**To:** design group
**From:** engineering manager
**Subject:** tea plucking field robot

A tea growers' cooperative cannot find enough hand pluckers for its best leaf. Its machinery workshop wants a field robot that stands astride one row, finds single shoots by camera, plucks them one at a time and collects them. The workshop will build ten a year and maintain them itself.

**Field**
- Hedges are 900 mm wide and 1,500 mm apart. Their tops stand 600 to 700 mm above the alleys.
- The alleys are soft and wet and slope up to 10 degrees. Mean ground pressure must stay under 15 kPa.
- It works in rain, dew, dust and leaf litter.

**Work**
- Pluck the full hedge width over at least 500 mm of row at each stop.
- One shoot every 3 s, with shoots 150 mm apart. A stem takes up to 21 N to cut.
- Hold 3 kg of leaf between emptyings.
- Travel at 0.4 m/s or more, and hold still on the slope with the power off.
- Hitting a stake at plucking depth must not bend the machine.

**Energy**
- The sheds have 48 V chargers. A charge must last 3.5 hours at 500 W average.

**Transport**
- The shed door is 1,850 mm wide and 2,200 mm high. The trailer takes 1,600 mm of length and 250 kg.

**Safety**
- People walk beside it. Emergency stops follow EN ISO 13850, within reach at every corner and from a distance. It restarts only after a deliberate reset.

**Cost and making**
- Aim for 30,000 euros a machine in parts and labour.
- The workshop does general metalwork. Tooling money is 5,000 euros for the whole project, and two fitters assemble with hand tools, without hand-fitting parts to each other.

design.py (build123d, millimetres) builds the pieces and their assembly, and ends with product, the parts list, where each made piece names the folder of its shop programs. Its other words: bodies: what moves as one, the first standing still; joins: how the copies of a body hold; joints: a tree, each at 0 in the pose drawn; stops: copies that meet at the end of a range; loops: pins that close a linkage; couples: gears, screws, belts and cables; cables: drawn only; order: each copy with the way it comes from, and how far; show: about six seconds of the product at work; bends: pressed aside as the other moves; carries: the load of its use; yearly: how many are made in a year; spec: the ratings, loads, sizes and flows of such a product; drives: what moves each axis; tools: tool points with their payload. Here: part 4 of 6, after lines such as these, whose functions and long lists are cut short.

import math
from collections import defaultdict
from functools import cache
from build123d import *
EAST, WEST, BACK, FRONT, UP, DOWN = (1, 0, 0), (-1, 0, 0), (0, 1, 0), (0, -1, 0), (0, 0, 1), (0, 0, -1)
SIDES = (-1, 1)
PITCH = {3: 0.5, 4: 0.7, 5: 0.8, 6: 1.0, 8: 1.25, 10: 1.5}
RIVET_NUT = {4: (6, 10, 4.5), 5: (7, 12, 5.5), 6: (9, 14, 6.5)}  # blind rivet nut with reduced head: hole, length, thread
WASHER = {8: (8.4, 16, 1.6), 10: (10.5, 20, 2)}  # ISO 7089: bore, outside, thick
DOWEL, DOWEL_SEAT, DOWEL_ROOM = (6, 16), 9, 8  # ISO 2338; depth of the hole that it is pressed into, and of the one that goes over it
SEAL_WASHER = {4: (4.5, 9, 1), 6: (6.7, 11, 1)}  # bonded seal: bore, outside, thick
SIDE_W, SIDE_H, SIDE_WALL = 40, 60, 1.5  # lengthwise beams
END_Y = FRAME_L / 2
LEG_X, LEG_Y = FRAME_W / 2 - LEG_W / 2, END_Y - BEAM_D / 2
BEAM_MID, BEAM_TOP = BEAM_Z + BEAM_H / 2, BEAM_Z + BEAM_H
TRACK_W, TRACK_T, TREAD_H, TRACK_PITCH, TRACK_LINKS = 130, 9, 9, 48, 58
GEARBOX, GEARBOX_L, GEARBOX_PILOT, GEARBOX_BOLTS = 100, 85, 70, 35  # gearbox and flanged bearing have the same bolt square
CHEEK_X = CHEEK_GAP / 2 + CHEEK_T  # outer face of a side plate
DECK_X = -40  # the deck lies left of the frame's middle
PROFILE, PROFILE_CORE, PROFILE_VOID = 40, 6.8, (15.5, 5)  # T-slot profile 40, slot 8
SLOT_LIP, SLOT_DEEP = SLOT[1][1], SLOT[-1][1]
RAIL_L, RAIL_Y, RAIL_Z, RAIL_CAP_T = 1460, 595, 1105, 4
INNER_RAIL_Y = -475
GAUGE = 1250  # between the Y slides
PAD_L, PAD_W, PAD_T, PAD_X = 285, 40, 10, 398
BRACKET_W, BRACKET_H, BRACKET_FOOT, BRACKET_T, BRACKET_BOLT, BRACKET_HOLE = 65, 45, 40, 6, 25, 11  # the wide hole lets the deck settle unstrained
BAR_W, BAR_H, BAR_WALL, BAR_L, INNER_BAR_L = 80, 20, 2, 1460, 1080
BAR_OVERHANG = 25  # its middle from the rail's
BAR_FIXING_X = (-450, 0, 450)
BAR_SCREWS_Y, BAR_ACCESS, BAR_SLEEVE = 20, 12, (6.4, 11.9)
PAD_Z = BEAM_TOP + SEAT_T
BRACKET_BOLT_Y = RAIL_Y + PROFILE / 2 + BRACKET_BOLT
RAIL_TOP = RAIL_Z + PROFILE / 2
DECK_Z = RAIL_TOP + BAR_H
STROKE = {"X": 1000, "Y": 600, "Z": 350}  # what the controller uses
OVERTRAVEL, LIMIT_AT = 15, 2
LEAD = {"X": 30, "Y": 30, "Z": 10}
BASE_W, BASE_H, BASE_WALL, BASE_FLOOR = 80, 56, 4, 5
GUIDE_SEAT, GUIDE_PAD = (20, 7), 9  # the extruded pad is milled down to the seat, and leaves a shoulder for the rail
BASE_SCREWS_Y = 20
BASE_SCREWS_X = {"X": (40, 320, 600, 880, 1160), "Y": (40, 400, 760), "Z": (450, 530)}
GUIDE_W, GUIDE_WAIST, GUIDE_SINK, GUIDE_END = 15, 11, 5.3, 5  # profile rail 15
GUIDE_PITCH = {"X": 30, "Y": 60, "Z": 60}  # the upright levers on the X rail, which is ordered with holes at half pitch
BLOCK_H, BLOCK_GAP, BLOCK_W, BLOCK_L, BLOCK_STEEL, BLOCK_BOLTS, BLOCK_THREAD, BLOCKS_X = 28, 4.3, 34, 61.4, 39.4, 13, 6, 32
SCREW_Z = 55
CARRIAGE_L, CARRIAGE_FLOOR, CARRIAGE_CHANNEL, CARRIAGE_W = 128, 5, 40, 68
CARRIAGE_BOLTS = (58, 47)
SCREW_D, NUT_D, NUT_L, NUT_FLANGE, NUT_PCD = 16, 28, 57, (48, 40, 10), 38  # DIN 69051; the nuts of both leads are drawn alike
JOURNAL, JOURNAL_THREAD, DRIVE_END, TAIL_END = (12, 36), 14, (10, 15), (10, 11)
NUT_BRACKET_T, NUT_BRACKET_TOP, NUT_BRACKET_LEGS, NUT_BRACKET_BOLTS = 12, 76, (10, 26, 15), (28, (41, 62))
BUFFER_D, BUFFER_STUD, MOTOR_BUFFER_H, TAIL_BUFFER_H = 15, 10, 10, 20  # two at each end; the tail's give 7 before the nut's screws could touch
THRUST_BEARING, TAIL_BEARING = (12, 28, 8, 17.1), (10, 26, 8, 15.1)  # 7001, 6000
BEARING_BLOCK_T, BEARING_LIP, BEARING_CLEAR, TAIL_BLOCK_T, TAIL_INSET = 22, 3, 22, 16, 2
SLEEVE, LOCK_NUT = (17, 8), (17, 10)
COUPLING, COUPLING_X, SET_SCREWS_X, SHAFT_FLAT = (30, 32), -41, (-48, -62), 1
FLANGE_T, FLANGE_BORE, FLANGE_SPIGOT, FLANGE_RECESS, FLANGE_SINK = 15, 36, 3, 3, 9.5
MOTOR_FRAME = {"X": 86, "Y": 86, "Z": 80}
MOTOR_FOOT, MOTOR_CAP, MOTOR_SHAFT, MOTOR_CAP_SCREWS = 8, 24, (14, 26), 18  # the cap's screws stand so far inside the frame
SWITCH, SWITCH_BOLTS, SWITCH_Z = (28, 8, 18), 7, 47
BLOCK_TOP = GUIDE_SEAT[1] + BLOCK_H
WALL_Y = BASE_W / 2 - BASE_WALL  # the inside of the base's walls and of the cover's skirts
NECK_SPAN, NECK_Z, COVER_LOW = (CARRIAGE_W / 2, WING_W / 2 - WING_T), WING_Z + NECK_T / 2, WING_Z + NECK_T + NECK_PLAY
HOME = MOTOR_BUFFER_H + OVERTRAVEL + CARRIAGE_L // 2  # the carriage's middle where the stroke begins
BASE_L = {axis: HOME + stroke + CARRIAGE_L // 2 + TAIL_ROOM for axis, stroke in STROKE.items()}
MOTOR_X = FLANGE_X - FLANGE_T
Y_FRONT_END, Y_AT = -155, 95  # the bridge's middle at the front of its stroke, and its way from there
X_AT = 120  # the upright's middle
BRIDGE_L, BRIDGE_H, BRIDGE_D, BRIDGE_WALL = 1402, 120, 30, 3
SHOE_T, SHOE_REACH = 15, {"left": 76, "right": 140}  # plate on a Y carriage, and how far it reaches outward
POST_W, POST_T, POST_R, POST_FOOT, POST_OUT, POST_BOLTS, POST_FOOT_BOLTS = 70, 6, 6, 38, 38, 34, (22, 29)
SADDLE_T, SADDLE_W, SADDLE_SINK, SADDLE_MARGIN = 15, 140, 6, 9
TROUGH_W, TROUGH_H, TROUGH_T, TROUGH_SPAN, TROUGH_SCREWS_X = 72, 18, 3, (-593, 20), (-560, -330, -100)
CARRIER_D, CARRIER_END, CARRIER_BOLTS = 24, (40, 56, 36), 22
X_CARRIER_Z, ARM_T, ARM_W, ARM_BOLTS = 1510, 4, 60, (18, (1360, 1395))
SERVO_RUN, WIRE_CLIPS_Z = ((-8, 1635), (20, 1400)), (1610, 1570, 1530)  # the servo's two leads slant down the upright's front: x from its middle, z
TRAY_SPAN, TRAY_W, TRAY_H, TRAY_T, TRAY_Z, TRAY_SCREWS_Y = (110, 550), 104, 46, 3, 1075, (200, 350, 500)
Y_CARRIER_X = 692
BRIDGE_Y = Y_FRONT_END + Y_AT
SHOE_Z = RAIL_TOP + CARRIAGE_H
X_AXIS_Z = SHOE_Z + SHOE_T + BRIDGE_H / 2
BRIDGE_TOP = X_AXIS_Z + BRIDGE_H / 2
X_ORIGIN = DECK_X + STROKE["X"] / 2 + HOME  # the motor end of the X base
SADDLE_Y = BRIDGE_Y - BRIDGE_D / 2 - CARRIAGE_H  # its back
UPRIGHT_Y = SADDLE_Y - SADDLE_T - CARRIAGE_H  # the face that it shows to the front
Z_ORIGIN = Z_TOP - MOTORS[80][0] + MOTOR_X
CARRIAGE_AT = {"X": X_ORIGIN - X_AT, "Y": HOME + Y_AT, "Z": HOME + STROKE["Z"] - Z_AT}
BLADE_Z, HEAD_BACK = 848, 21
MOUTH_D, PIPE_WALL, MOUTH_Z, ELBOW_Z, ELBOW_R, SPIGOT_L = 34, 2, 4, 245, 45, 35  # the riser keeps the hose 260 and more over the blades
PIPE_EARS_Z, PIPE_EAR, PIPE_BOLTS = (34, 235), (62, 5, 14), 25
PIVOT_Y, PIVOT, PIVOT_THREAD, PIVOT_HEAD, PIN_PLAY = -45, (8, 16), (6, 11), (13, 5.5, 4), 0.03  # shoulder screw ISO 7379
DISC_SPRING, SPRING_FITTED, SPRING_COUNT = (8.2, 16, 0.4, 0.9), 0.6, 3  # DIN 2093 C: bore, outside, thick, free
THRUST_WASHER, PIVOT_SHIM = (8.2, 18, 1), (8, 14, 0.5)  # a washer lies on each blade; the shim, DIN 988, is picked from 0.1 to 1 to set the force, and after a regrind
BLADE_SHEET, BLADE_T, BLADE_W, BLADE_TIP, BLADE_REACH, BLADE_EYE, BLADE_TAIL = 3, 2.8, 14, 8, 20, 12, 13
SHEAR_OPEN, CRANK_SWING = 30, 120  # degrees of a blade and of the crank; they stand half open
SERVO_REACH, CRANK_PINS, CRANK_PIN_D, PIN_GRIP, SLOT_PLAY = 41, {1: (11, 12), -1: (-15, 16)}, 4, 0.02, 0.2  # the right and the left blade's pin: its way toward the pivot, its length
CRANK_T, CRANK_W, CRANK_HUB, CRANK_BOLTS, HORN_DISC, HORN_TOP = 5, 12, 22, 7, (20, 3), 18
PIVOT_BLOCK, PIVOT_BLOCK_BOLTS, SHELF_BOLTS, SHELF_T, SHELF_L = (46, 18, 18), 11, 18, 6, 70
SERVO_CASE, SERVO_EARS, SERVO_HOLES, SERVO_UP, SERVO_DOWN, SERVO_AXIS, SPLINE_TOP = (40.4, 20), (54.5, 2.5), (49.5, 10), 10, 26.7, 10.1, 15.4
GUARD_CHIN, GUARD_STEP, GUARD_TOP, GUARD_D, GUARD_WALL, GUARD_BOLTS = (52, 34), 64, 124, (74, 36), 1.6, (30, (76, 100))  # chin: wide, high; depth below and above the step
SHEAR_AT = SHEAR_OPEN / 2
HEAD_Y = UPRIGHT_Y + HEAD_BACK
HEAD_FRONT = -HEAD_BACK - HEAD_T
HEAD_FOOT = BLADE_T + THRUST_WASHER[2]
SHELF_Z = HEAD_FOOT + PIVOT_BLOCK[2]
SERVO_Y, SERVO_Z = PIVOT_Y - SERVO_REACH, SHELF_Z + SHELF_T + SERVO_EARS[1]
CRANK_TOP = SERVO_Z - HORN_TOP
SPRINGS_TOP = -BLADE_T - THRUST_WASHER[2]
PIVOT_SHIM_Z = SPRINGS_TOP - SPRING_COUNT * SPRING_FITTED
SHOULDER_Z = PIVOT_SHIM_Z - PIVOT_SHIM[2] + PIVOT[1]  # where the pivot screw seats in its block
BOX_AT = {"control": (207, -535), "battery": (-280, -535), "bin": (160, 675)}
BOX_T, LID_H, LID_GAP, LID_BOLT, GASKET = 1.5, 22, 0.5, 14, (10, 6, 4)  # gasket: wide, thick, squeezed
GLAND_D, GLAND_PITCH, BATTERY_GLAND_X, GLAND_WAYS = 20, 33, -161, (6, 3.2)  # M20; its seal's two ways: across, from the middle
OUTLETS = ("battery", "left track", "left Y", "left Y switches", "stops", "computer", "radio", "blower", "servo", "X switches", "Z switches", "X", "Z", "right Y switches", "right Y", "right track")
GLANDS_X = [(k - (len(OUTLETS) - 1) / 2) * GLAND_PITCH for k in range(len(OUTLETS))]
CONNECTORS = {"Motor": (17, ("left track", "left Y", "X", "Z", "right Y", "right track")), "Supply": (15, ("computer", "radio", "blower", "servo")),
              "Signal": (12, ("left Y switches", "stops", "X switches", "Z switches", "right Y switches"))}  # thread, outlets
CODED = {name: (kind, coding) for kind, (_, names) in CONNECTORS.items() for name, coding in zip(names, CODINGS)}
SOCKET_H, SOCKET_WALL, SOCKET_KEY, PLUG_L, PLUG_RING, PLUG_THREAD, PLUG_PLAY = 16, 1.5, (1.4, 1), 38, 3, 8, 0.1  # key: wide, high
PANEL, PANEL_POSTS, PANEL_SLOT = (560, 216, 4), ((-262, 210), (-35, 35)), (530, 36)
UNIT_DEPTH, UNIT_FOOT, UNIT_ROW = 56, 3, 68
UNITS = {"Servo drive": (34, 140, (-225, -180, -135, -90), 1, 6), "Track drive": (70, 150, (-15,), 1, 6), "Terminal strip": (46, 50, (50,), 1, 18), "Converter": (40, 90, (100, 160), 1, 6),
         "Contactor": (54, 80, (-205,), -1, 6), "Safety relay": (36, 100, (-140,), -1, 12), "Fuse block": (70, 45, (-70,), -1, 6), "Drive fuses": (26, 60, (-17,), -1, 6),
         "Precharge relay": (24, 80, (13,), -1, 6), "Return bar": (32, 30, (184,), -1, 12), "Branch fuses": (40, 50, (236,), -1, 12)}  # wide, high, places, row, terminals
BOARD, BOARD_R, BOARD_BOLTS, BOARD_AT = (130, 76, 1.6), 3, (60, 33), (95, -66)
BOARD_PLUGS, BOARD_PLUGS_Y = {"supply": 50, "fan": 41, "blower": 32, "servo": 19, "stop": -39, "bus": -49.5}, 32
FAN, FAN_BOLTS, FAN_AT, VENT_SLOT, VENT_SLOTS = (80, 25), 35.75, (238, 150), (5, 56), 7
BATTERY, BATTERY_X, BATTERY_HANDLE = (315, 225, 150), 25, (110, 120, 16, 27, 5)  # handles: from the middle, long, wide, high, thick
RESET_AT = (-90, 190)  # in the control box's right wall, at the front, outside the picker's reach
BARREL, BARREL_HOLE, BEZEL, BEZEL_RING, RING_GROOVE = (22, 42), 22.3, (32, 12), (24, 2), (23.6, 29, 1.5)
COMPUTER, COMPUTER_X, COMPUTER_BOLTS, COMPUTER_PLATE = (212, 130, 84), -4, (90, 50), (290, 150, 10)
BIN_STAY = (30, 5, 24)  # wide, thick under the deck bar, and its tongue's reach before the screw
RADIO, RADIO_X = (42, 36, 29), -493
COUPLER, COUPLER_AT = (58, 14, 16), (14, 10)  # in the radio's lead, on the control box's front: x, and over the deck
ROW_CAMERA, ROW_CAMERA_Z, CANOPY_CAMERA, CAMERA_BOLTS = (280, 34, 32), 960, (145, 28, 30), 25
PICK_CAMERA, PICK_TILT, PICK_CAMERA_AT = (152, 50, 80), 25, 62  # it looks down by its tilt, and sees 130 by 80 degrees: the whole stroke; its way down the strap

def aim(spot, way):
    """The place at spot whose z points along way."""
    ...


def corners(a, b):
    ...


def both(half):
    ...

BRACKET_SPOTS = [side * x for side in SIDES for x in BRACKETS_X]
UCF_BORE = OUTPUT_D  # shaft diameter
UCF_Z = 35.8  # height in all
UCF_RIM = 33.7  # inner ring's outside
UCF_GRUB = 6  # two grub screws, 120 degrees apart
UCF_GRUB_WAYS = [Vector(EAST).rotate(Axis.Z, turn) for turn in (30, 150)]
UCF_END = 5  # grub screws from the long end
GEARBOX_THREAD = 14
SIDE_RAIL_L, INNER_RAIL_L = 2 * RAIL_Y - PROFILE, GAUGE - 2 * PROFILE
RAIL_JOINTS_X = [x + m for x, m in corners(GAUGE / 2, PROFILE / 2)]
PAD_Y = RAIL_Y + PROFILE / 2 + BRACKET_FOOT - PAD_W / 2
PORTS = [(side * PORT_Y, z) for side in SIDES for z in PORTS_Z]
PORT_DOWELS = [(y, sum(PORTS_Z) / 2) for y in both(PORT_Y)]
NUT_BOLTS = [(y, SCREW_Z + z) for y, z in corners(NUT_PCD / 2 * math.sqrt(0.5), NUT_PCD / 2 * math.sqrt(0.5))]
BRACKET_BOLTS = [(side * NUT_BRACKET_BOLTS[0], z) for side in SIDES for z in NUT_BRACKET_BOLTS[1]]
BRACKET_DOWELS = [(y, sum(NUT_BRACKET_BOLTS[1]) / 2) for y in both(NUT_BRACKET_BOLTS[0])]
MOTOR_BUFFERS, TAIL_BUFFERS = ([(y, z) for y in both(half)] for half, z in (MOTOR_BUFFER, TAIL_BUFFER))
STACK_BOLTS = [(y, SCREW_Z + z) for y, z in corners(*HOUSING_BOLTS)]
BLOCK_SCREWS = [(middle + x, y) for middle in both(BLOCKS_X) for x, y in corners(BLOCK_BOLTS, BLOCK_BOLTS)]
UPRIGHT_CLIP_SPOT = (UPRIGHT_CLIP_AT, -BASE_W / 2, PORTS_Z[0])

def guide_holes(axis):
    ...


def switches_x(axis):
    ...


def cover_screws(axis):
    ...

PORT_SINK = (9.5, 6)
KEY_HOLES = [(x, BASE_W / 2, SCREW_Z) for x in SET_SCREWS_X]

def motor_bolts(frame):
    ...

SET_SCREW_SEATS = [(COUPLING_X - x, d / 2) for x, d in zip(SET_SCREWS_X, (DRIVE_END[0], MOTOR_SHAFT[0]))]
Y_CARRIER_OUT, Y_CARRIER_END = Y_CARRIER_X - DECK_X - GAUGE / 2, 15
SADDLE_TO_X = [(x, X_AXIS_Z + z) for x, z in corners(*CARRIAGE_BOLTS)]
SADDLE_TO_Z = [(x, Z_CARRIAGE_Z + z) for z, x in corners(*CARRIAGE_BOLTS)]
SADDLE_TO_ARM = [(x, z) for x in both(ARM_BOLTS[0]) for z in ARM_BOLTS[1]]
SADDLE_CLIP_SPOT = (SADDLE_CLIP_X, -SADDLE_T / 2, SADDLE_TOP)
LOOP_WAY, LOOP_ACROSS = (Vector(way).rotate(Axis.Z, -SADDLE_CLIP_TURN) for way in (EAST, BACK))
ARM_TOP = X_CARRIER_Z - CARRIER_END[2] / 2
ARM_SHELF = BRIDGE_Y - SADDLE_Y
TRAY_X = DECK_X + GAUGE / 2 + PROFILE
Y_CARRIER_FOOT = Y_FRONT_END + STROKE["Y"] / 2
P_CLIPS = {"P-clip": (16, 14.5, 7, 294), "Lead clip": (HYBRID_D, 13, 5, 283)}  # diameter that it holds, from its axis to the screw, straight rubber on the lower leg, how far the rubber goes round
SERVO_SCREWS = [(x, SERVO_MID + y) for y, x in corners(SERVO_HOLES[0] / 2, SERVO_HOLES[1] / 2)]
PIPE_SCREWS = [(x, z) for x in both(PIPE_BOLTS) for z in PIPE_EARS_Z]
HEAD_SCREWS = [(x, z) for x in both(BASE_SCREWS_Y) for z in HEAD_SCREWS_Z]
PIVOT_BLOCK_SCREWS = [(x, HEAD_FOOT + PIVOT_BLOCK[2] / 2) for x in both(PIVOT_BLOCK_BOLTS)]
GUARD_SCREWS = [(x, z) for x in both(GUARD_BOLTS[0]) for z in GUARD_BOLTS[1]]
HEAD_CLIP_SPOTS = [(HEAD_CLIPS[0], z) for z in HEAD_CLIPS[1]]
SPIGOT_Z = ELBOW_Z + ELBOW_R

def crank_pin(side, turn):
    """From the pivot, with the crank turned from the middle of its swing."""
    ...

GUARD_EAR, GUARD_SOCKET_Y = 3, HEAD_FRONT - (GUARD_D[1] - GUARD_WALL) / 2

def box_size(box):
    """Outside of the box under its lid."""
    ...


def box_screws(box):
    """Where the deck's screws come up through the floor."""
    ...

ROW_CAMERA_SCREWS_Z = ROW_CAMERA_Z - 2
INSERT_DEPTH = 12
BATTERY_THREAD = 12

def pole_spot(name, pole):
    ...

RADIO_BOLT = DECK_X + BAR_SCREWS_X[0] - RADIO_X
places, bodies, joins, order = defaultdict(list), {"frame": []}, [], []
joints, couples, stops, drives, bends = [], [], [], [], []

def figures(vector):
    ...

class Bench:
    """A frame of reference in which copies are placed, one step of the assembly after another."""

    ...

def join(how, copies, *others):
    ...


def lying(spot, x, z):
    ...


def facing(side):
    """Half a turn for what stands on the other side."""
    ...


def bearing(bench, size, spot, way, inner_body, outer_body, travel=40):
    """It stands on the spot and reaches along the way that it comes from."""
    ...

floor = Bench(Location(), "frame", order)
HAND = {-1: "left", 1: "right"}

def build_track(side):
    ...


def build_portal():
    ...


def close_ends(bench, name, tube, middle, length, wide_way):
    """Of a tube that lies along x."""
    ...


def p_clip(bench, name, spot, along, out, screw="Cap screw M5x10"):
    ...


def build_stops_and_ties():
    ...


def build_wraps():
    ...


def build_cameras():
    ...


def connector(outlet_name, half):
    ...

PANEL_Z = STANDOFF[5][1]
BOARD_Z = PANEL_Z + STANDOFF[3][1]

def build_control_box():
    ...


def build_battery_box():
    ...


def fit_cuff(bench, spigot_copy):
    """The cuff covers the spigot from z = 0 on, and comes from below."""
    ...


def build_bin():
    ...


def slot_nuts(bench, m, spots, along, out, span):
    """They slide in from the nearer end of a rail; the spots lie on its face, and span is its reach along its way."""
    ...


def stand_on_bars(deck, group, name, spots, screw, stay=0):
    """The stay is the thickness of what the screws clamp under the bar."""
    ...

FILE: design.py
Y_ORIGIN = Y_FRONT_END - HOME
RAIL_SPAN = (DECK_X - RAIL_L / 2, DECK_X + RAIL_L / 2)
RADIO_Y = -RAIL_Y - BAR_OVERHANG - BAR_SCREWS_Y
COUPLER_SPOT = Vector(COUPLER_AT[0], BOX_AT["control"][1] - box_size("control")[1] / 2, DECK_Z + COUPLER_AT[1])


def build_deck():
    for end in SIDES:
        floor.put("Deck pad", [Pos(x, end * PAD_Y, PAD_Z) * facing(end) for x in both(PAD_X)])
    deck = floor.aside()
    deck.put("Inner rail", Pos(DECK_X, INNER_RAIL_Y, RAIL_Z))
    slot_nuts(deck, 6, [(DECK_X + x, INNER_RAIL_Y, RAIL_TOP) for x in BAR_FIXING_X], EAST, UP, (DECK_X - INNER_RAIL_L / 2, DECK_X + INNER_RAIL_L / 2))
    for side in SIDES:
        x = DECK_X + side * GAUGE / 2
        deck.put("Side rail", lying((x, 0, RAIL_Z), BACK, (0, 0, side)), (side, 0, 0))
        deck.fix("Cap screw M8x90", [(x + side * (PROFILE - SLOT_DEEP), INNER_RAIL_Y, RAIL_Z)], (side, 0, 0))
        slot_nuts(deck, 5, [(x + u, Y_ORIGIN + y, RAIL_TOP) for y in BASE_SCREWS_X["Y"] for u in both(BASE_SCREWS_Y)], BACK, UP, both(SIDE_RAIL_L / 2))
    slot_nuts(deck, 5, [(TRAY_X, y, RAIL_Z) for y in TRAY_SCREWS_Y], BACK, EAST, both(SIDE_RAIL_L / 2))
    for end in SIDES:
        out, y = (0, end, 0), end * RAIL_Y
        rail = deck.put("Cross rail", Pos(DECK_X, y, RAIL_Z) * facing(-end), out)[0]
        slot_nuts(deck, 6, [(DECK_X + x, y, RAIL_TOP) for x in BAR_FIXING_X], EAST, UP, RAIL_SPAN)
        slot_nuts(deck, 8, [(x, y + end * PROFILE / 2, RAIL_Z) for x in BRACKET_SPOTS], EAST, out, RAIL_SPAN)
        deck.fix("Cap screw M8x45", [(DECK_X + x, y + end * (PROFILE / 2 - SLOT_DEEP), RAIL_Z) for x in RAIL_JOINTS_X], out)
        for side, x in zip(SIDES, RAIL_SPAN):
            join("press", deck.put("Rail cap", lying((x, y, RAIL_Z), BACK, (side, 0, 0)), (side, 0, 0), 30), rail)
    for name, length, y, side in (("Deck bar", BAR_L, -RAIL_Y, -1), ("Deck bar", BAR_L, RAIL_Y, 1), ("Inner bar", INNER_BAR_L, INNER_RAIL_Y, 1)):
        middle = (DECK_X, y + side * BAR_OVERHANG, RAIL_TOP + BAR_H / 2)
        bar = deck.put(name, Pos(middle) * facing(-side))[0]
        deck.fix("Cap screw M6x12", [(DECK_X + x, y, RAIL_TOP + BAR_WALL) for x in BAR_FIXING_X], UP, 40)
        close_ends(deck, "Bar insert", bar, middle, length, BACK)
    for box, group in (("battery", build_battery_box()), ("control", build_control_box()), ("bin", build_bin())):
        spots = [(BOX_AT[box][0] + x, BOX_AT[box][1] + y) for x, y in box_screws(box)]
        stand_on_bars(deck, group, f"{box} box", spots, "Button screw M6x25" if box == "control" else "Button screw M6x30", BIN_STAY[1] if box == "bin" else 0)
    join("glue", deck.put("Lead coupler", Pos(COUPLER_SPOT), FRONT, 30), "Control front-1")
    radio = deck.aside(Pos(RADIO_X, RADIO_Y, DECK_Z))
    radio.step(radio.lay("Radio") + radio.lay("Radio aerial", Pos(0, 0, RADIO[2] + 20)), UP, 100)
    stand_on_bars(deck, radio, "radio", [(RADIO_X + RADIO_BOLT, RADIO_Y)], "Button screw M6x30")
    for end in SIDES:
        out, y = (0, end, 0), end * (RAIL_Y + PROFILE / 2)
        deck.put("Deck bracket", [Pos(x, y, PAD_Z + PAD_T) * facing(end) for x in BRACKET_SPOTS], out)
        deck.fix("Cap screw M8x16", [(x, y + end * BRACKET_T, RAIL_Z) for x in BRACKET_SPOTS], out)
    floor.mount(deck, "deck", UP, 120)  # it is set down on the pads by its brackets
    for end in SIDES:
        feet = [(x, end * BRACKET_BOLT_Y, PAD_Z + PAD_T + BRACKET_T) for x in BRACKET_SPOTS]
        floor.put("Washer M8", [Pos(*foot) for foot in feet], (0, end, 0), 40)
        bolts = floor.lay("Hex bolt M8x25", [Pos(*foot) * Pos(0, 0, WASHER[8][2]) for foot in feet])
        order.append({"put": bolts, "path": [[0, 0, 28], [0, end * 50, 0]]})  # in under the deck bar
    under = floor.within(Pos(*BOX_AT["control"], DECK_Z - SOCKET_H + PLUG_THREAD))
    under.step([copy for x, name in zip(GLANDS_X[1:], OUTLETS[1:]) for copy in under.lay(connector(name, "plug"), aim((x, 0, 0), DOWN))], DOWN, 15)


MOTOR_NAMES = {"X": "Servo motor", "Y": "Servo motor", "Z": "Brake servo motor"}
MOTOR_TIES = {"X": (-54, -75), "Z": (-20, -65)}  # from the motor's flange


def fit_lips(bench, axis, host, up):
    """On both walls of the base (up is 1), or on both skirts of the cover (-1)."""
    lips = []
    for side in SIDES:
        lips += bench.put(f"{axis} {HAND[side * up]} lip", lying((0, side * WALL_Y, NECK_Z), EAST, (0, 0, up)), (0, -side, 0), 10)
    join("glue", lips, host)
    return lips


def build_slide(slide, axis, name, carried, plug):
    """Everything but the cover. Gives the copies that drive it and that end its stroke."""
    length, frame, rotor = BASE_L[axis], MOTOR_FRAME[axis], f"{name} screw"
    car, spindle = slide.within(Pos(CARRIAGE_AT[axis], 0, 0), carried), slide.within(body=rotor)
    to_tail, face = length - CARRIAGE_AT[axis] + CARRIAGE_L, CARRIAGE_L / 2 + NUT_BRACKET_T

    def on_axis(x, way=EAST):
        return lying((x, 0, SCREW_Z), (0, 0, -way[0]), way)

    def dowels(bench, host, x, spots, way):
        join("press", bench.fix("Dowel pin 6x16", [(x - way[0] * DOWEL_SEAT, y, z) for y, z in spots], way, 25), host)

    base = slide.put(f"{axis} base")[0]
    if axis == "Z":  # steel threads for the head's screws
        join("press", slide.fix("Clinch nut M5", [(x, y, BASE_FLOOR) for x in BASE_SCREWS_X[axis] for y in both(BASE_SCREWS_Y)], UP), base)
    slide.put(f"{axis} guide rail", Pos(0, 0, GUIDE_SEAT[1]))
    slide.fix("Cap screw M4x16", [(x, 0, GUIDE_SEAT[1] + GUIDE_W - GUIDE_SINK) for x in guide_holes(axis)], UP)
    lips = fit_lips(slide, axis, base, 1)
    for x in both(BLOCKS_X):
        car.put("Guide block", Pos(x, 0, GUIDE_SEAT[1]), EAST, to_tail)
    carriage = car.put("Carriage")[0]
    bends.extend([lip, carriage] for lip in lips)
    car.fix("Cap screw M4x10", [(x, y, BLOCK_TOP + CARRIAGE_FLOOR) for x, y in BLOCK_SCREWS], UP)
    dowels(car, carriage, CARRIAGE_L / 2, BRACKET_DOWELS, EAST)
    bracket = car.put("Nut bracket", Pos(CARRIAGE_L / 2, 0, 0), EAST, to_tail)[0]
    car.fix("Cap screw M5x20", [(face, y, z) for y, z in BRACKET_BOLTS], EAST)
    screw = spindle.lay(f"{axis} ball screw", on_axis(-BEARING_LIP)) + car.lay(f"{axis} ball nut", on_axis(face))
    slide.step(screw, EAST, length + 80)
    car.fix("Button screw M5x20", [(face + NUT_FLANGE[2], y, z) for y, z in NUT_BOLTS], EAST)
    dowels(slide, base, 0, PORT_DOWELS, WEST)
    dowels(slide, base, length, PORT_DOWELS, EAST)
    head, tail = slide.aside(), slide.aside(Pos(length, 0, 0))
    head.put("Bearing block")
    buffers = head.fix("Buffer", [(0, y, z) for y, z in MOTOR_BUFFERS], EAST)
    slide.mount(head, f"{name} bearing block", WEST, 80)
    slide.fix("Cap screw M5x30", [(PORT_SINK[1] - BEARING_BLOCK_T, y, z) for y, z in PORTS], WEST)
    for k in range(2):
        bearing(slide, 7001, (-BEARING_LIP - k * THRUST_BEARING[2], 0, SCREW_Z), WEST, rotor, slide.body, 70)
    x = -BEARING_LIP - 2 * THRUST_BEARING[2]
    slide.put("Bearing shim", on_axis(x, WEST), WEST, 50)
    spindle.put("Bearing sleeve", on_axis(x, WEST), WEST, 50)
    spindle.put("Bearing nut", on_axis(x - SLEEVE[1], WEST), WEST, 40)
    housing = slide.put("Coupling housing", way=WEST, travel=70)[0]
    spindle.put("Coupling", on_axis(COUPLING_X, WEST), WEST, 50)
    slide.put("Motor flange" if frame == 86 else "Z motor flange", way=WEST, travel=30)
    slide.fix("Cap screw M6x65", [(MOTOR_X + FLANGE_SINK, y, z) for y, z in STACK_BOLTS], WEST)
    flange = on_axis(MOTOR_X) * Rot(0, 0, plug)
    motor = slide.step(slide.lay(MOTOR_NAMES[axis], flange) + spindle.lay(f"{MOTOR_NAMES[axis]} shaft", on_axis(MOTOR_X)), WEST, 40)
    slide.fix("Cap screw M5x20", [(MOTOR_X - MOTOR_FOOT, y, z) for y, z in motor_bolts(frame)], WEST)
    spindle.fix("Set screw M4x8", [(COUPLING_X - z, r - SHAFT_FLAT + 8, SCREW_Z) for z, r in SET_SCREW_SEATS], BACK, 40)
    join("press", slide.fix("Housing cap", KEY_HOLES, BACK), housing)
    if axis in MOTOR_TIES:
        join("tie", slide.put(f"{axis} motor tie", [flange * Pos(0, 0, z) for z in MOTOR_TIES[axis]], "tied"), motor[0])
    tail.put("Tail block")
    buffers += tail.fix("Tail buffer", [(0, y, z) for y, z in TAIL_BUFFERS], WEST)
    slide.mount(tail, f"{name} tail block", EAST, 40)
    slide.fix("Cap screw M5x25", [(length + TAIL_BLOCK_T - PORT_SINK[1], y, z) for y, z in PORTS], EAST)
    bearing(slide, 6000, (length + TAIL_INSET, 0, SCREW_Z), EAST, rotor, slide.body)
    join("snap", spindle.put("Circlip", on_axis(length + TAIL_INSET + TAIL_BEARING[2]), EAST, 20), screw[0])
    slide.put("Limit switch", [Pos(x, BASE_W / 2, SWITCH_Z) for x in switches_x(axis)], BACK, 40)
    slide.fix("Cap screw M3x12", [(x + u, BASE_W / 2 + SWITCH[1], SWITCH_Z) for x in switches_x(axis) for u in both(SWITCH_BOLTS)], BACK)
    slide.joint(rotor, "hinge", slide.body, (0, 0, SCREW_Z), EAST)
    couples.append({"follows": rotor, "drive": axis, "ratio": (360 if axis == "X" else -360) / LEAD[axis], "between": screw, "unit": True})
    return motor, [[carriage, buffers[0]], [bracket, buffers[-1]]]


def fit_cover(slide, axis):
    """Of the slide that was built last."""
    cover, count = slide.aside(), len(places["Carriage"])
    lips = fit_lips(cover, axis, cover.put(f"{axis} cover")[0], -1)
    bends.extend([lip, f"Carriage-{count}"] for lip in lips)
    slide.mount(cover, f"cover {count}", UP, 40)
    slide.fix("Button screw M4x8", cover_screws(axis), UP)


def add_axis(slide, axis, on, moves, way, motors, ends, **rating):
    """The range runs from buffer to buffer: the stroke and both overtravels. It is counted from the motor end, against the joint on X."""
    span = [HOME - OVERTRAVEL - CARRIAGE_AT[axis], HOME + STROKE[axis] + OVERTRAVEL - CARRIAGE_AT[axis]]
    span = [-n for n in span] if axis == "X" else span
    joints.append({"name": axis, "type": "slide", "on": on, "moves": moves, "at": slide.point((CARRIAGE_AT[axis], 0, GUIDE_SEAT[1] + GUIDE_W / 2)), "axis": way, "range": sorted(span)})
    stops.extend({"joint": axis, "at": at, "between": pair} for at, pair in zip(span, ends))
    drives.extend({"joint": axis, "by": motor, "brake": True, **rating} for motor in motors)


def carrier_end(bench, at, sheet=0):
    """On a sheet it is held by nuts."""
    end = bench.within(at)
    end.put("Carrier end", travel=30)
    end.fix("Cap screw M4x20" if sheet > 3 else "Cap screw M4x16", [(0, y, 8) for y in both(CARRIER_BOLTS)], UP)
    if sheet:
        end.fix("Lock nut M4", [(0, y, -sheet) for y in both(CARRIER_BOLTS)], DOWN)


def build_y_slides():
    motors = []
    for side in SIDES:
        at = lying((DECK_X + side * GAUGE / 2, Y_ORIGIN, RAIL_TOP), BACK, UP)
        group = floor.aside(at)
        motor, ends = build_slide(group, "Y", f"{HAND[side]} Y", "bridge", 180)
        motors.append(motor)
        floor.mount(group, f"{HAND[side]} Y slide", UP, 150)
        slide = floor.within(at)
        slide.fix("Button screw M5x16", [(x, y, BASE_FLOOR) for x in BASE_SCREWS_X["Y"] for y in both(BASE_SCREWS_Y)], UP)
        fit_cover(slide, "Y")
    add_axis(slide, "Y", "frame", "bridge", BACK, motors, ends, rated=240, peak=720, speed=500)  # 1.27 N m each; both home on their own switches, which squares the bridge
    tray = floor.aside()
    tray.put("Carrier tray", Pos(TRAY_X, 0, TRAY_Z))
    carrier_end(tray, lying((Y_CARRIER_X, Y_CARRIER_FOOT, TRAY_Z + TRAY_T), BACK, UP), TRAY_T)
    floor.mount(tray, "tray", EAST, 100)
    floor.fix("Button screw M5x12", [(TRAY_X + TRAY_T, y, RAIL_Z) for y in TRAY_SCREWS_Y], EAST)
    for side in SIDES:
        shoe = floor.aside(Pos(DECK_X + side * GAUGE / 2, BRIDGE_Y, SHOE_Z) * facing(side), "bridge")
        shoe.put(f"{HAND[side].capitalize()} shoe")
        if side > 0:
            carrier_end(shoe, lying((Y_CARRIER_OUT, Y_CARRIER_END, SHOE_T), BACK, UP))
        floor.mount(shoe, f"{HAND[side]} shoe", UP, 100)
        floor.within(shoe.at, "bridge").fix("Cap screw M5x25", [(x, y, SHOE_T) for y, x in corners(*CARRIAGE_BOLTS)], UP)


def build_bridge():
    bridge = floor.aside(body="bridge")
    beam = bridge.put("Bridge beam", Pos(DECK_X, BRIDGE_Y, X_AXIS_Z))[0]
    join("crimp", bridge.fix("Rivet nut M4", [(x, BRIDGE_Y, BRIDGE_TOP) for x in TROUGH_SCREWS_X], UP, 30), beam)
    posts = [Pos(DECK_X + side * (GAUGE / 2 + POST_OUT), BRIDGE_Y + side * BRIDGE_D / 2, SHOE_Z + SHOE_T) * facing(side) for side in SIDES]
    for at in posts:
        post, spots = bridge.within(at), [BRIDGE_H / 2 + z for z in both(POST_BOLTS)]
        post.put("Bridge post", way=BACK)
        post.fix("Button screw M8x20", [(0, POST_T, z) for z in spots], BACK)
        post.fix("Lock nut M8", [(0, -BRIDGE_WALL, z) for z in spots], FRONT, 40)
    at = lying((X_ORIGIN, BRIDGE_Y - BRIDGE_D / 2, X_AXIS_Z), WEST, FRONT)
    group = bridge.aside(at)
    motor, ends = build_slide(group, "X", "X", "saddle", 180)
    bridge.mount(group, "X slide", FRONT, 120)
    slide, spots = bridge.within(at), [(x, y) for x in BASE_SCREWS_X["X"] for y in both(BASE_SCREWS_Y)]
    slide.fix("Button screw M5x16", [(x, y, BASE_FLOOR) for x, y in spots], UP)
    slide.fix("Lock nut M5", [(x, y, -BRIDGE_WALL) for x, y in spots], DOWN, 40)
    close_ends(bridge, "Bridge insert", beam, (DECK_X, BRIDGE_Y, X_AXIS_Z), BRIDGE_L, UP)
    fit_cover(slide, "X")
    add_axis(slide, "X", "bridge", "saddle", EAST, [motor], ends, rated=240, peak=720, speed=800)  # 1.27 N m
    trough = bridge.aside(Pos(0, BRIDGE_Y, BRIDGE_TOP))
    trough.put("Carrier trough")
    carrier_end(trough, Pos(DECK_X + CARRIER_END[0] / 2, 0, TROUGH_T), TROUGH_T)
    bridge.mount(trough, "trough", UP, 60)
    bridge.fix("Button screw M4x16", [(x, BRIDGE_Y, BRIDGE_TOP + TROUGH_T) for x in TROUGH_SCREWS_X], UP)
    floor.mount(bridge, "bridge", UP, 250)
    for at in posts:
        floor.within(at, "bridge").fix("Cap screw M6x20", [(x, POST_FOOT_BOLTS[1], POST_T) for x in both(POST_FOOT_BOLTS[0])], UP)


HEAD_AT = Pos(X_AT, HEAD_Y, BLADE_Z)
SHEAR_RANGE, SERVO_RATED = list(both(CRANK_SWING / 2)), 1.07  # shut and open; N m, a third of stall


def build_head():
    head, loops = floor.aside(HEAD_AT, "upright"), []
    head.put("Head plate")
    head.put("Pivot block", way=FRONT, travel=40)
    head.fix("Cap screw M5x30", [(x, HEAD_FRONT - PIVOT_BLOCK[1], z) for x, z in PIVOT_BLOCK_SCREWS], FRONT)
    head.fix("Thrust washer", [(0, PIVOT_Y, HEAD_FOOT)], DOWN)
    for side in reversed(SIDES):
        name = f"{HAND[side]} blade"
        head.put(name.capitalize(), Pos(0, PIVOT_Y, 0) * Rot(0, 0, -side * SHEAR_AT), DOWN, 30, name)
        swing = round(crank_pin(side, CRANK_SWING / 2).get_angle(Vector(FRONT)), 2)
        head.joint(name, "hinge", "upright", (0, PIVOT_Y, 0), UP, range=list(both(swing)))
        loops.append({"type": "slot", "between": [name, "horn"], "at": head.point(crank_pin(side, 0) + (0, PIVOT_Y, side * BLADE_T / 2)), "axis": UP, "along": BACK})
    pivot = head.aside(Pos(0, PIVOT_Y, 0))  # shim, springs and washer are stacked on the screw, the springs turn about
    pivot.fix("Pivot screw", [(0, 0, SHOULDER_Z)], DOWN, 35)
    pivot.put("Pivot shim", Pos(0, 0, PIVOT_SHIM_Z - PIVOT_SHIM[2]), travel=35)
    for k in range(SPRING_COUNT):
        pivot.put("Disc spring", aim((0, 0, PIVOT_SHIM_Z + (k + 1 - k % 2) * SPRING_FITTED), UP if k % 2 else DOWN), travel=35)
    pivot.put("Thrust washer", Pos(0, 0, SPRINGS_TOP), travel=35)
    head.mount(pivot, "pivot", DOWN, 35)
    shelf = head.aside()
    shelf.put("Servo shelf")
    servo = shelf.within(lying((0, SERVO_Y, SERVO_Z), FRONT, DOWN))
    horn = servo.within(body="horn")
    motor = servo.step(servo.lay("Shear servo") + horn.lay("Shear servo output"), DOWN, 40)
    shelf.fix("Cap screw M4x8", [(x, y, SERVO_Z) for x, y in SERVO_SCREWS], UP)
    join("press", horn.put("Servo horn", travel=20), motor[1])  # its spline carries the torque
    horn.fix("Cap screw M3x8", [(0, 0, HORN_TOP)], UP)
    crank = shelf.aside(Pos(0, SERVO_Y, CRANK_TOP), "horn")
    web = crank.put("Shear crank")[0]
    for side, (way, _) in CRANK_PINS.items():
        join("press", crank.fix(f"{HAND[side].capitalize()} crank pin", [(0, way, 0)], DOWN), web)
    shelf.mount(crank, "crank", DOWN, 30)
    horn.fix("Cap screw M3x8", [(0, y, HORN_TOP + CRANK_T) for y in both(CRANK_BOLTS)], UP)
    head.mount(shelf, "shear drive", UP, 450)
    head.fix("Cap screw M4x16", [(x, PIVOT_Y, SHELF_Z + SHELF_T) for x in both(SHELF_BOLTS)], UP)
    head.joint("shear", "hinge", "upright", (0, SERVO_Y, CRANK_TOP), UP, moves="horn", range=SHEAR_RANGE)
    drives.append({"joint": "shear", "by": motor, "rated": SERVO_RATED, "peak": 3.2, "speed": 400})
    cover = head.aside()
    cover.put("Splash cover")
    cover.fix(connector("servo", "socket"), [(0, GUARD_SOCKET_Y, GUARD_TOP)], UP, 30)
    cover.fix("Gland nut", [(0, GUARD_SOCKET_Y, GUARD_TOP - GUARD_WALL)], DOWN, 20)
    head.mount(cover, "splash cover", FRONT, 90)
    head.fix("Cap screw M3x8", [(x, HEAD_FRONT - GUARD_EAR, z) for x, z in GUARD_SCREWS], FRONT, 50)
    head.fix(connector("servo", "plug"), [(0, GUARD_SOCKET_Y, GUARD_TOP + SOCKET_H - PLUG_THREAD)], UP)
    for x, z in HEAD_CLIP_SPOTS:
        p_clip(head, "Lead clip", (x, HEAD_FRONT, z), WEST, FRONT)
    tube = head.put("Picking tube", way=BACK)[0]
    head.fix("Cap screw M4x10", [(x, PIPE_EAR[1] - HEAD_BACK, z) for x, z in PIPE_SCREWS], BACK)
    fit_cuff(head.within(lying((0, ELBOW_R + SPIGOT_L, SPIGOT_Z), EAST, FRONT)), tube)
    return head, loops


def build_upright():
    at = lying((X_AT, UPRIGHT_Y, Z_ORIGIN), DOWN, BACK)
    slide = floor.aside(at, "upright")
    motor, ends = build_slide(slide, "Z", "Z", "saddle", 90)
    fit_cover(slide, "Z")
    p_clip(slide, "P-clip", UPRIGHT_CLIP_SPOT, DOWN, FRONT)
    top, end = (Vector(X_AT + x, UPRIGHT_Y, z) for x, z in SERVO_RUN)
    clips = [lying(top + (end - top) * ((z - top.Z) / (end.Z - top.Z)), end - top, FRONT) for z in WIRE_CLIPS_Z]
    join("glue", Bench(Location(), "upright", slide.steps).put("Wire clip", clips, FRONT, 20), "Z base-1")
    add_axis(slide, "Z", "saddle", "upright", UP, [motor], ends, rated=360, peak=1080, speed=500)  # 0.64 N m
    saddle = Bench(Pos(X_AT, SADDLE_Y, 0), "saddle", slide.steps)
    saddle.put("Saddle plate", way=BACK)
    saddle.fix("Cap screw M5x20", [(x, -SADDLE_SINK, z) for x, z in SADDLE_TO_Z], BACK)
    saddle.put("Carrier arm", way=BACK)
    saddle.fix("Cap screw M5x16", [(x, ARM_T, z) for x, z in SADDLE_TO_ARM], BACK)
    carrier_end(saddle, Pos(-10, ARM_SHELF, ARM_TOP), ARM_T)
    p_clip(saddle, "P-clip", SADDLE_CLIP_SPOT, -LOOP_ACROSS, UP)
    floor.mount(slide, "upright", FRONT, 120)
    floor.within(saddle.at, "saddle").fix("Cap screw M5x25", [(x, -SADDLE_T, z) for x, z in SADDLE_TO_X], FRONT)
    head, loops = build_head()
    floor.mount(head, "head", DOWN, 450)
    floor.within(HEAD_AT, "upright").fix("Button screw M5x25", [(x, HEAD_FRONT, z) for x, z in HEAD_SCREWS], FRONT)
    return loops


for hand in SIDES:
    build_track(hand)
build_portal()
build_stops_and_ties()
build_wraps()
build_cameras()
build_deck()
build_y_slides()
build_bridge()
shear_loops = build_upright()


# ---------------------------------------------------------------- the parts list

STEEL, STAINLESS, PLATE, SHEET, SECTION = "mild steel S235", "stainless steel 304", "aluminium 6061-T6", "aluminium 5052-H32", "aluminium 6063-T6"
GREEN, PALE, CHARCOAL, CREAM = "#4fbf6e paint", "#dcdfdc paint", "#44464c paint", "#ece8da paint"
MADE = {
    (STEEL, GREEN): ["Front beam", "Rear beam", "Beam cap", "Leg", "Knee brace", "Side beam", "Seat strip", "Foot"],
    (STEEL, "#6b5238 paint"): ["Tie bar"],
    (STEEL, "zinc steel"): ["Sprocket", "Sprocket hub", "Jack block", "Bearing sleeve", "Bridge post"],
    (STAINLESS, "stainless steel"): ["Axle", "Shear crank"],
    ("stainless steel 420", "stainless steel"): ["Left blade", "Right blade"],
    ("PP", "#e9edee plastic"): ["Leg wrap"],
    ("acetal (POM)", "black plastic"): ["Idler", "Roller"],
    ("PA12", "#3a3a36 plastic"): ["Picking tube", "Standpipe"],
    ("resin", "clear"): ["Splash cover"],
    ("foam", "black foam"): ["Control gasket", "Battery gasket", "Bin gasket"],
    ("FR4", "green plastic"): ["Motion board"],
    (SECTION, "aluminium"): ["Cross rail", "Side rail", "Inner rail", "Deck bar", "Inner bar", "Deck bracket", "X base", "Y base", "Z base", "Bridge beam"],
    (PLATE, "aluminium"): ["Axle spacer", "Deck pad", "Carriage", "Nut bracket", "Bearing block", "Tail block", "Coupling housing", "Motor flange", "Z motor flange",
                           "Left shoe", "Right shoe", "Saddle plate", "Head plate", "Pivot block", "Servo shelf", "Computer plate", "Bin stay"],
    (SHEET, "aluminium"): ["Side plate", "Foot shim", "Carrier trough", "Carrier arm", "Carrier tray", "Mounting plate", "Basket", "Basket side"],
    (SHEET, CREAM): ["X cover", "Y cover", "Z cover"],
    (SHEET, PALE): ["Control box", "Control front", "Control back", "Control lid", "Bin", "Bin panel", "Bin lid"],
    (SHEET, CHARCOAL): ["Battery box", "Battery panel", "Battery lid"],
    (SHEET, "#56565a paint"): ["Hanging plate"],
    (SHEET, "#38352a paint"): ["Camera strap"],
}
STANDARDS = {"Cap screw": "ISO4762", "Button screw": "ISO7380", "Hex bolt": "ISO4017", "Set screw": "ISO4026", "Lock nut": "ISO10511", "Washer": "ISO7089", "Dowel pin": "ISO2338",
             "Clinch nut": "CLINCH", "Standoff": "STANDOFF", "Stud": "STUD", "Inner ring": "BEARING", "Outer ring": "BEARING", "O-ring": "ORING"}
BLACK = "#1d1d20 plastic"


def thread(d, spot, way, length, pitch=None, male=False):
    return {"male": male, "d": d, "pitch": pitch or PITCH[d], "from": figures(spot), "to": figures(Vector(spot) + Vector(way) * length)}


def tapped(d, spots, way, length):
    return [thread(d, spot, way, length) for spot in spots]

def sold(name, material, finish, grams, threads=None, **more):
    return {"bought": name, "material": material, "finish": finish, "grams": grams, **({"threads": threads} if threads else {}), **more}


SCREW_ENDS = DRIVE_END[1] + JOURNAL[1] + BEARING_LIP + TAIL_INSET + TAIL_END[1]


def slide_parts(axis):
    screw, metres = f"ball screw {SCREW_D} x {LEAD[axis]}, rolled, {BASE_L[axis] + SCREW_ENDS} long, with flange nut and a flat on its drive end", BASE_L[axis] / 1000
    threads = [thread(SCREW_D, (0, 0, 0), UP, BASE_L[axis] + BEARING_LIP + TAIL_INSET, LEAD[axis], True),
               thread(JOURNAL[0], (0, 0, -JOURNAL[1]), UP, JOURNAL_THREAD, 1, True)]
    return {f"{axis} guide rail": sold(f"profile rail 15, {BASE_L[axis] - 2 * GUIDE_END} long, holes {GUIDE_PITCH[axis]} apart", "bearing steel", "steel", round(1450 * metres)),
            **{f"{axis} {hand} lip": sold(f"sealing lip for linear slides, polyurethane, self-adhesive, cut to {BASE_L[axis] - 2}", "TPU", "black rubber", round(7 * metres), flexible=True)
               for hand in HAND.values()},
            f"{axis} ball screw": sold(screw, "bearing steel", "steel", round(1500 * metres), threads),
            f"{axis} ball nut": sold(screw, "bearing steel", "steel", 241, [thread(SCREW_D, (0, 0, NUT_FLANGE[2]), DOWN, NUT_L, LEAD[axis])])}


POLES = {"Motor": "power poles 20 A and signal poles", "Supply": "power poles 14 A and signal poles", "Signal": "eight poles 2 A"}


def connector_parts(outlet_name):
    kind, coding = CODED[outlet_name]
    d = CONNECTORS[kind][0]
    threads = [thread(GLAND_D, (0, 0, 0), DOWN, 12, 1.5, True), thread(d, (0, 0, SOCKET_H), DOWN, PLUG_THREAD, 1, True)]
    return {connector(outlet_name, "socket"): sold(f"panel socket M{d}, coding {coding}, {POLES[kind]}, thread M20x1.5, IP67", "zinc", "nickel", d + 11, threads),
            connector(outlet_name, "plug"): sold(f"cable plug M{d} with gland, coding {coding}, IP67", "zinc", BLACK, 2 * d, [thread(d, (0, 0, 0), UP, PLUG_THREAD, 1)])}


GEAR_MOTOR = "brushless gear motor 48 V 400 W with right-angle gearbox 50:1, keyed shaft 25 x 140, encoder and 24 V brake, IP65"
SERVO_400 = "flat brushless servo motor 48 V 400 W 1.27 N m, frame 86, with multi-turn absolute encoder, shaft flat and 24 V brake, IP65"
SERVO_200 = "brushless servo motor 48 V 200 W 0.64 N m, frame 80, with multi-turn absolute encoder, shaft flat and 24 V brake, IP65"
SHEAR_SERVO = "digital servo 7.4 V, 3.2 N m at stall, standard size, steel gears, waterproof"
ANGULAR_BEARING, FLANGE_BEARING = "angular contact ball bearing 7001, 12 x 28 x 8, sealed, matched back to back with light preload", "square flanged ball bearing unit, size 205, shaft 25, bolts 70 apart"
ROW_CAMERA_NAME, RADIO_NAME, STATION_NAME = "stereo camera, 170 baseline, USB 5 V 2 W", "radio stop set: receiver with stop relay that also opens when the signal is lost, 12 V 1 W, and hand-held sender", "emergency stop station, two NC contacts 24 V 6 A, IP65"
BOUGHT = {
    "Rubber track": sold(f"rubber track {TRACK_W} x {TRACK_PITCH} x {TRACK_LINKS}", "rubber", "black rubber", 7000),
    "Gear motor": sold(GEAR_MOTOR, "aluminium", "dark grey paint", 5600, tapped(10, [(x, y, -CHEEK_X) for x, y in corners(GEARBOX_BOLTS, GEARBOX_BOLTS)], DOWN, GEARBOX_THREAD)),
    "Gear motor output": sold(GEAR_MOTOR, "steel", "steel", 1050),
    "Flange bearing housing": sold(FLANGE_BEARING, "cast iron", "dark grey paint", 640),
    "Flange bearing outer ring": sold(FLANGE_BEARING, "bearing steel", "steel", 105),
    "Flange bearing inner ring": sold(FLANGE_BEARING, "bearing steel", "steel", 86,
                                      [thread(UCF_GRUB, way * UCF_BORE / 2 + (0, 0, UCF_Z - UCF_END), way, (UCF_RIM - UCF_BORE) / 2) for way in UCF_GRUB_WAYS]),
    "Key": sold("parallel key DIN 6885 A 8 x 7 x 40", "steel", "steel", 17),
    "Axle washer": sold("thick washer DIN 7349 M8, 8.4 x 21 x 4", "steel", "zinc steel", 9),
    **{f"Rivet nut M{m}": sold(f"blind rivet nut M{m}, reduced head, sheet 0.5-3", "steel", "zinc steel", m * m / 10, tapped(m, [(0, 0, far - length)], DOWN, far))
       for m, (_, length, far) in RIVET_NUT.items()},
    **{f"Bonded seal M{m}": sold(f"bonded seal M{m}, stainless with a nitrile lip", "stainless steel", "stainless steel", 0.4) for m in SEAL_WASHER},
    **{f"{name} {part}": sold(f"P-clip {P_CLIPS[name][0]} mm, band 12 wide, rubber-lined steel, M5", material, finish, grams, **more)
       for name, band, liner in (("P-clip", 6.8, 1.7), ("Lead clip", 5.2, 1))
       for part, material, finish, grams, more in (("band", "zinc steel", "zinc steel", band, {}), ("liner", "rubber", "black rubber", liner, {"flexible": True}))},
    "Hose clip": sold("worm-drive hose clip DIN 3017, 32 to 50, 9 wide", "stainless steel", "stainless steel", 14),
    "Wrap tie": sold("cable tie 4.8 x 370", "PA6", "white plastic", 2, flexible=True),
    **{name: sold("cable tie 4.8 x 370, weatherproof", "PA6", BLACK, 2, flexible=True) for name in ("Beam tie", "Loom tie", "Gear motor tie")},
    "X motor tie": sold("cable tie 4.8 x 430", "PA6", "white plastic", 2, flexible=True),
    "Z motor tie": sold("cable tie 4.8 x 430", "PA6", "white plastic", 2, flexible=True),
    "Wire clip": sold("self-adhesive clip for two leads of 4", "PA6", "white plastic", 1),
    "Lead coupler": sold("in-line connector with six screw terminals, IP67, self-adhesive", "PA6", "white plastic", 15),
    "Bar sleeve": sold("spacer sleeve 12 x 6.4 x 18", "aluminium", "aluminium", 4),
    "Rail cap": sold("end cap for profile 40 x 40", "PA6", "light grey plastic", 7),
    "Housing cap": sold("ribbed push-in sealing cap for a hole of 7", "PP", "light grey plastic", 0.3),
    "Bar insert": sold("ribbed insert for tube 80 x 20 x 2", "PP", "light grey plastic", 7),
    "Tie bar insert": sold("ribbed insert for tube 80 x 20 x 1.5", "PP", BLACK, 7),
    "Bridge insert": sold("ribbed insert for tube 120 x 30 x 3", "PP", "light grey plastic", 14),
    **{f"Slot nut M{m}": sold(f"T-slot nut, slot 8, M{m}", "steel", "zinc steel", 14, tapped(m, [(0, 0, 1.2)], DOWN, 7.6)) for m in (5, 6, 8)},
    **slide_parts("X"), **slide_parts("Y"), **slide_parts("Z"),
    "Guide block": sold("ball guide block for profile rail 15, with end seals and a grease reservoir", "bearing steel", "steel", 180, tapped(4, [(x, y, BLOCK_H) for x, y in corners(BLOCK_BOLTS, BLOCK_BOLTS)], DOWN, BLOCK_THREAD)),
    "Inner ring 7001": sold(ANGULAR_BEARING, "bearing steel", "steel", 7),
    "Outer ring 7001": sold(ANGULAR_BEARING, "bearing steel", "steel", 14),
    "Bearing shim": sold("shim ring DIN 988, 20 x 28 x 0.5", "steel", "steel", 1.2),
    "Bearing nut": sold("self-locking bearing nut M12x1", "steel", "blackened steel", 11, [thread(JOURNAL[0], (0, 0, 0), UP, LOCK_NUT[1], 1)]),
    "Circlip": sold("external circlip DIN 471 10 x 1", "spring steel", "blackened steel", 0.4, flexible=True),
    "Coupling": sold("beam coupling 30 x 32, bores 10 and 14, 4 N m", "aluminium", "aluminium", 48, [thread(4, (0, r, z), BACK, COUPLING[0] / 2 - r) for z, r in SET_SCREW_SEATS]),
    **{name: sold(f"rubber buffer {BUFFER_D} x {high} with stud M4", "rubber", "black rubber", grams, [thread(4, (0, 0, 0), DOWN, BUFFER_STUD, male=True)])
       for name, high, grams in (("Buffer", MOTOR_BUFFER_H, 5), ("Tail buffer", TAIL_BUFFER_H, 7))},
    "Servo motor": sold(SERVO_400, "aluminium", "black paint", 2330),
    "Servo motor shaft": sold(SERVO_400, "steel", "steel", 67),
    "Brake servo motor": sold(SERVO_200, "aluminium", "black paint", 1830),
    "Brake servo motor shaft": sold(SERVO_200, "steel", "steel", 67),
    "Limit switch": sold("inductive proximity sensor for all metals, range 3, 24 V 10 mA, PNP NC, IP67", "PBT", BLACK, 12),
    "Carrier end": sold("end bracket for a cable carrier of 24", "PA6", BLACK, 25),
    "Shear servo": sold(SHEAR_SERVO, "PA6", BLACK, 63),
    "Shear servo output": sold(SHEAR_SERVO, "steel", "steel", 2, tapped(3, [(0, 0, SPLINE_TOP)], DOWN, 7)),
    "Servo horn": sold("round servo horn 20, 25 teeth, aluminium", "aluminium", "aluminium", 3, tapped(3, [(0, y, HORN_TOP) for y in both(CRANK_BOLTS)], DOWN, HORN_DISC[1])),
    **{f"{HAND[side].capitalize()} crank pin": sold(f"dowel pin ISO 8734 C, {CRANK_PIN_D} x {length}, hardened stainless", "stainless steel", "stainless steel", length / 10)
       for side, (_, length) in CRANK_PINS.items()},
    "Pivot screw": sold("shoulder screw ISO 7379, 8 x 16, M6, hardened stainless", "stainless steel", "stainless steel", 13, [thread(PIVOT_THREAD[0], (0, 0, 0), DOWN, PIVOT_THREAD[1], male=True)]),
    "Disc spring": sold(f"disc spring DIN 2093 C, 16 x 8.2 x 0.4, free height {DISC_SPRING[3]}, 154 N", "stainless steel", "stainless steel", 0.5, flexible=True),
    "Thrust washer": sold("thrust washer 8.2 x 18 x 1, bronze lined with PTFE, runs dry", "bronze", "bronze", 1.6),
    "Pivot shim": sold("shim ring DIN 988, 8 x 14 x 0.5, stainless", "stainless steel", "stainless steel", 0.4),
    "Hose cuff": sold("push-on cuff for a stretch hose of 38", "TPU", "#3a3a36 rubber", 24),
    "Thumb screw": sold("knurled thumb screw DIN 464 M4x10", "stainless steel", "stainless steel", 8, [thread(4, (0, 0, 0), DOWN, 10, male=True)]),
    "Blower": sold("brushless blower 24 V 120 W, 1 kPa, with speed input and outlet guard, IP54", "PA6", BLACK, 900),
    "Fan": sold("axial fan 80 x 80 x 25, 24 V 2 W, 64 m3/h", "PBT", BLACK, 75),
    "Vent hood": sold("rain hood with filter mat for a fan of 80", "ABS", "light grey plastic", 70, tapped(4, [(x, 0, z) for x, z in corners(FAN_BOLTS, FAN_BOLTS)], BACK, INSERT_DEPTH)),
    "Cable gland": sold("cable gland M20x1.5 with multiple seal", "PA6", BLACK, 12, [thread(GLAND_D, (0, 0, 0), DOWN, 9, 1.5, True)]),
    **{name: part for outlet_name in CODED for name, part in connector_parts(outlet_name).items()},
    "Gland nut": sold("gland nut M20x1.5", "PA6", BLACK, 2, [thread(GLAND_D, (0, 0, 0), UP, 6, 1.5)]),
    "Battery": sold("LiFePO4 battery 48 V 40 Ah 60 A with protection board, thermistor, fuse and two handles", "steel", "#27496d paint", 17000, tapped(6, [(x, y, 0) for x, y in box_screws("battery")], UP, BATTERY_THREAD)),
    "Isolator": sold("battery isolator switch 60 V 100 A, IP67", "PA6", BLACK, 70, [thread(BARREL[0], (0, 0, 0), DOWN, 14, 1, True)]),
    "Charge socket": sold("charge socket 60 V 20 A with cap, IP67", "PA6", BLACK, 45, [thread(BARREL[0], (0, 0, 0), DOWN, 14, 1, True)]),
    "Reset button": sold("flush push button switch 22, momentary, one NO contact 24 V 3 A, IP67", "PA6", BLACK, 40, [thread(BARREL[0], (0, 0, 0), DOWN, 14, 1, True)]),
    "Barrel nut": sold("panel nut M22x1", "brass", "nickel", 12, [thread(BARREL[0], (0, 0, 0), UP, 6, 1)]),
    "Servo drive": sold("servo drive 48 V, 12 A rated, 36 A peak, CANopen, with safe torque off, brake output, home and limit inputs", "aluminium", "dark grey paint", 380),
    "Track drive": sold("dual brushless drive 48 V, 2 x 15 A rated, 30 A peak, CANopen, with safe torque off and brake outputs", "aluminium", "dark grey paint", 800),
    "Converter": sold("DC converter 48 V in, 300 W, output set to 24 or 12 V", "aluminium", "aluminium", 360),
    "Contactor": sold("DC contactor 48 V 100 A, coil 24 V, with mirror contact", "PA6", "grey plastic", 380),
    "Safety relay": sold("two-channel safety relay 24 V, 6 A contacts, three of them delayed 0.3 s, with monitored manual reset and feedback loop", "PA6", "yellow plastic", 170),
    "Fuse block": sold("fuse and distribution block 58 V, six ways, 60 A", "PA6", BLACK, 160),
    "Drive fuses": sold("fuse holder 58 V, five ways: 4 x 20 A and 40 A", "PA6", BLACK, 90),
    "Branch fuses": sold("fuse terminal block 32 V, two feeds of 30 A, six ways with fuses 5 x 20: 1, 2, 3.15, 5, 6.3 and 8 A", "PA6", "grey plastic", 110),
    "Precharge relay": sold("precharge relay 48 V with resistor 22 ohm 50 W, 24 V output at 90 % of the bus", "PA6", "grey plastic", 130),
    "Return bar": sold("insulated return bar 100 A, twelve terminals", "PA6", BLACK, 110),
    "Terminal strip": sold("pluggable terminal strip 24 V 16 A, eighteen keyed plugs", "PA6", "grey plastic", 120),
    "Vision computer": sold("fanless vision computer 12 V 60 W, IP65", "aluminium", "black paint", 2100, tapped(4, [(x, y, 0) for x, y in corners(*COMPUTER_BOLTS)], UP, INSERT_DEPTH)),
    "Status display": sold("status display, self-adhesive, fed by the computer", "glass", "#3c4046 plastic", 20),
    "Network aerial": sold("WLAN patch aerial, self-adhesive, fed by the computer", "ABS", "white plastic", 25),
    "Radio": sold(RADIO_NAME, "ABS", "white plastic", 60, tapped(6, [(RADIO_BOLT, 0, 0)], UP, INSERT_DEPTH)),
    "Radio aerial": sold(RADIO_NAME, "ABS", BLACK, 8),
    "Stop station": sold(STATION_NAME, "PC", "yellow plastic", 150),
    "Stop button": sold(STATION_NAME, "PA6", "red plastic", 30),
    "USB hub": sold("industrial USB hub, four ports, fed by its USB-C lead, 5 V 15 W, IP65", "aluminium", "#4a4a50 paint", 140),
    "Row camera": sold(ROW_CAMERA_NAME, "aluminium", "black paint", 330, tapped(4, [(x, 0, ROW_CAMERA_SCREWS_Z - ROW_CAMERA_Z) for x in both(CAMERA_BOLTS)], FRONT, INSERT_DEPTH)),
    "Row camera window": sold(ROW_CAMERA_NAME, "glass", "#101216 plastic", 10),
    "Canopy camera": sold("depth camera, USB 5 V 3 W", "aluminium", "black paint", 120, tapped(4, [(x, 0, 0) for x in both(CAMERA_BOLTS)], UP, INSERT_DEPTH)),
    "Picking camera": sold("wide-angle stereo colour and depth camera, 130 x 80 degrees, USB 5 V 4 W, IP65", "aluminium", "black paint", 650, tapped(5, [(0, -PICK_CAMERA[1], z) for z in both(CAMERA_BOLTS)], BACK, INSERT_DEPTH)),
}
pieces = {name: {"folder": name.lower().replace(" ", "_"), "material": material, "finish": finish} for (material, finish), names in MADE.items() for name in names}
pieces |= {name: {"bought": f"{STANDARDS[kind]} {size}"} for name in places for kind, _, size in [name.rpartition(" ")] if kind in STANDARDS} | BOUGHT
pieces["Leg wrap"]["flexible"] = True


def cable(d, finish, *runs, bend=0):
    """A run is a body and the corners of the way on it; corners are rounded to the bend, three diameters at least. A corner's fourth figure is its own radius."""
    stations = [(body, Vector(x, y, z)) for body, *spots in runs for x, y, z, *_ in spots]
    radii = [max(bend, 3.2 * d, *own) for _, *spots in runs for _, _, _, *own in spots]
    legs = [b - a for (_, a), (_, b) in zip(stations, stations[1:])]
    through = [(*stations[0], legs[0])]
    for k, (body, corner) in enumerate(stations[1:-1]):
        before, after = legs[k], legs[k + 1]
        room = min(before.length / (2 if k else 1), after.length / (2 if k < len(legs) - 2 else 1))
        back = min(radii[k + 1] * math.tan(math.radians(before.get_angle(after)) / 2), room)
        through += [(body, corner - before.normalized() * back, before), (body, corner + after.normalized() * back, after)]
    through.append((*stations[-1], legs[-1]))
    kept = [stop for stop, last in zip(through, [None] + through) if last is None or (stop[1] - last[1]).length > 0.5]
    return {"d": d, "finish": finish, "through": [[body, figures(spot), figures(way.normalized())] for body, spot, way in kept]}


DARK, RED, WHITE = "black rubber", "#8a2a2e rubber", "white rubber"
BOX_X, BOX_Y = BOX_AT["control"]
PACK_X = BOX_AT["battery"][0]
LOOM_Z, DUCT_Z = DECK_Z + 215, 1068  # where the leads cross inside the control box, and under the deck
FACE_Y = -END_Y - 10  # before the front beam


def terminal(name, copy=0, pole=0):
    """Each takes one lead, in a plug with as many poles as the lead has cores."""
    _, _, xs, row, _ = UNITS[name]
    return tuple(Vector(BOX_X + xs[copy], BOX_Y + row * UNIT_ROW, DECK_Z + PANEL_Z + PANEL[2]) + pole_spot(name, pole))


def plug(name):
    return (BOX_X + BOARD_AT[0] + BOARD_PLUGS[name], BOX_Y + BOARD_AT[1] + BOARD_PLUGS_Y, DECK_Z + BOARD_Z + BOARD[2] + 8)


def link(d, finish, start, end, rise=30):
    top = max(start[2], end[2]) + rise
    return cable(d, finish, ("frame", start, (*start[:2], top), (*end[:2], top), end))


def to_reset(start, side):
    end = Vector(BOX_X + box_size("control")[0] / 2 - BARREL[1], BOX_Y + RESET_AT[0] + 4 * side, DECK_Z + RESET_AT[1])
    return cable(3, DARK, ("frame", start, (*start[:2], end.Z), end - (30, 0, 0), end))


def outlet_spot(name, x=0, y=0):
    return (BOX_X + GLANDS_X[OUTLETS.index(name)] + x, BOX_Y + y)


def to_floor(start, name, y=0, z=DECK_Z + 12):
    """From a terminal, over and down to its socket or through the gland."""
    spot = outlet_spot(name, y=y)
    return [start, (*start[:2], LOOM_Z), (*spot, LOOM_Z), (*spot, z)]


def outlet(name, x=0, y=0, z=0):
    """Down from its plug; x and y are the lead's place in it, z its level under the deck."""
    spot = outlet_spot(name, x, y)
    return [(*spot, DECK_Z - SOCKET_H + PLUG_THREAD - PLUG_L), (*spot, DUCT_Z + z)]


def along_beam(side, d, z, start, end):
    """Tied to the inner face of an upper side beam."""
    return [(side * (LEG_X - SIDE_W / 2 - d / 2), y, BEAM_MID + z) for y in (start, end)]


PACK_GLAND_X, PACK_POLE = PACK_X + BATTERY_GLAND_X, (PACK_X + BATTERY_X - BATTERY[0] / 2 - 8, DECK_Z + BOX_T + SEAL_WASHER[6][2] + 120)
MINUS_Y, PLUS_Y = (BOX_Y + y for y in both(GLAND_WAYS[1]))
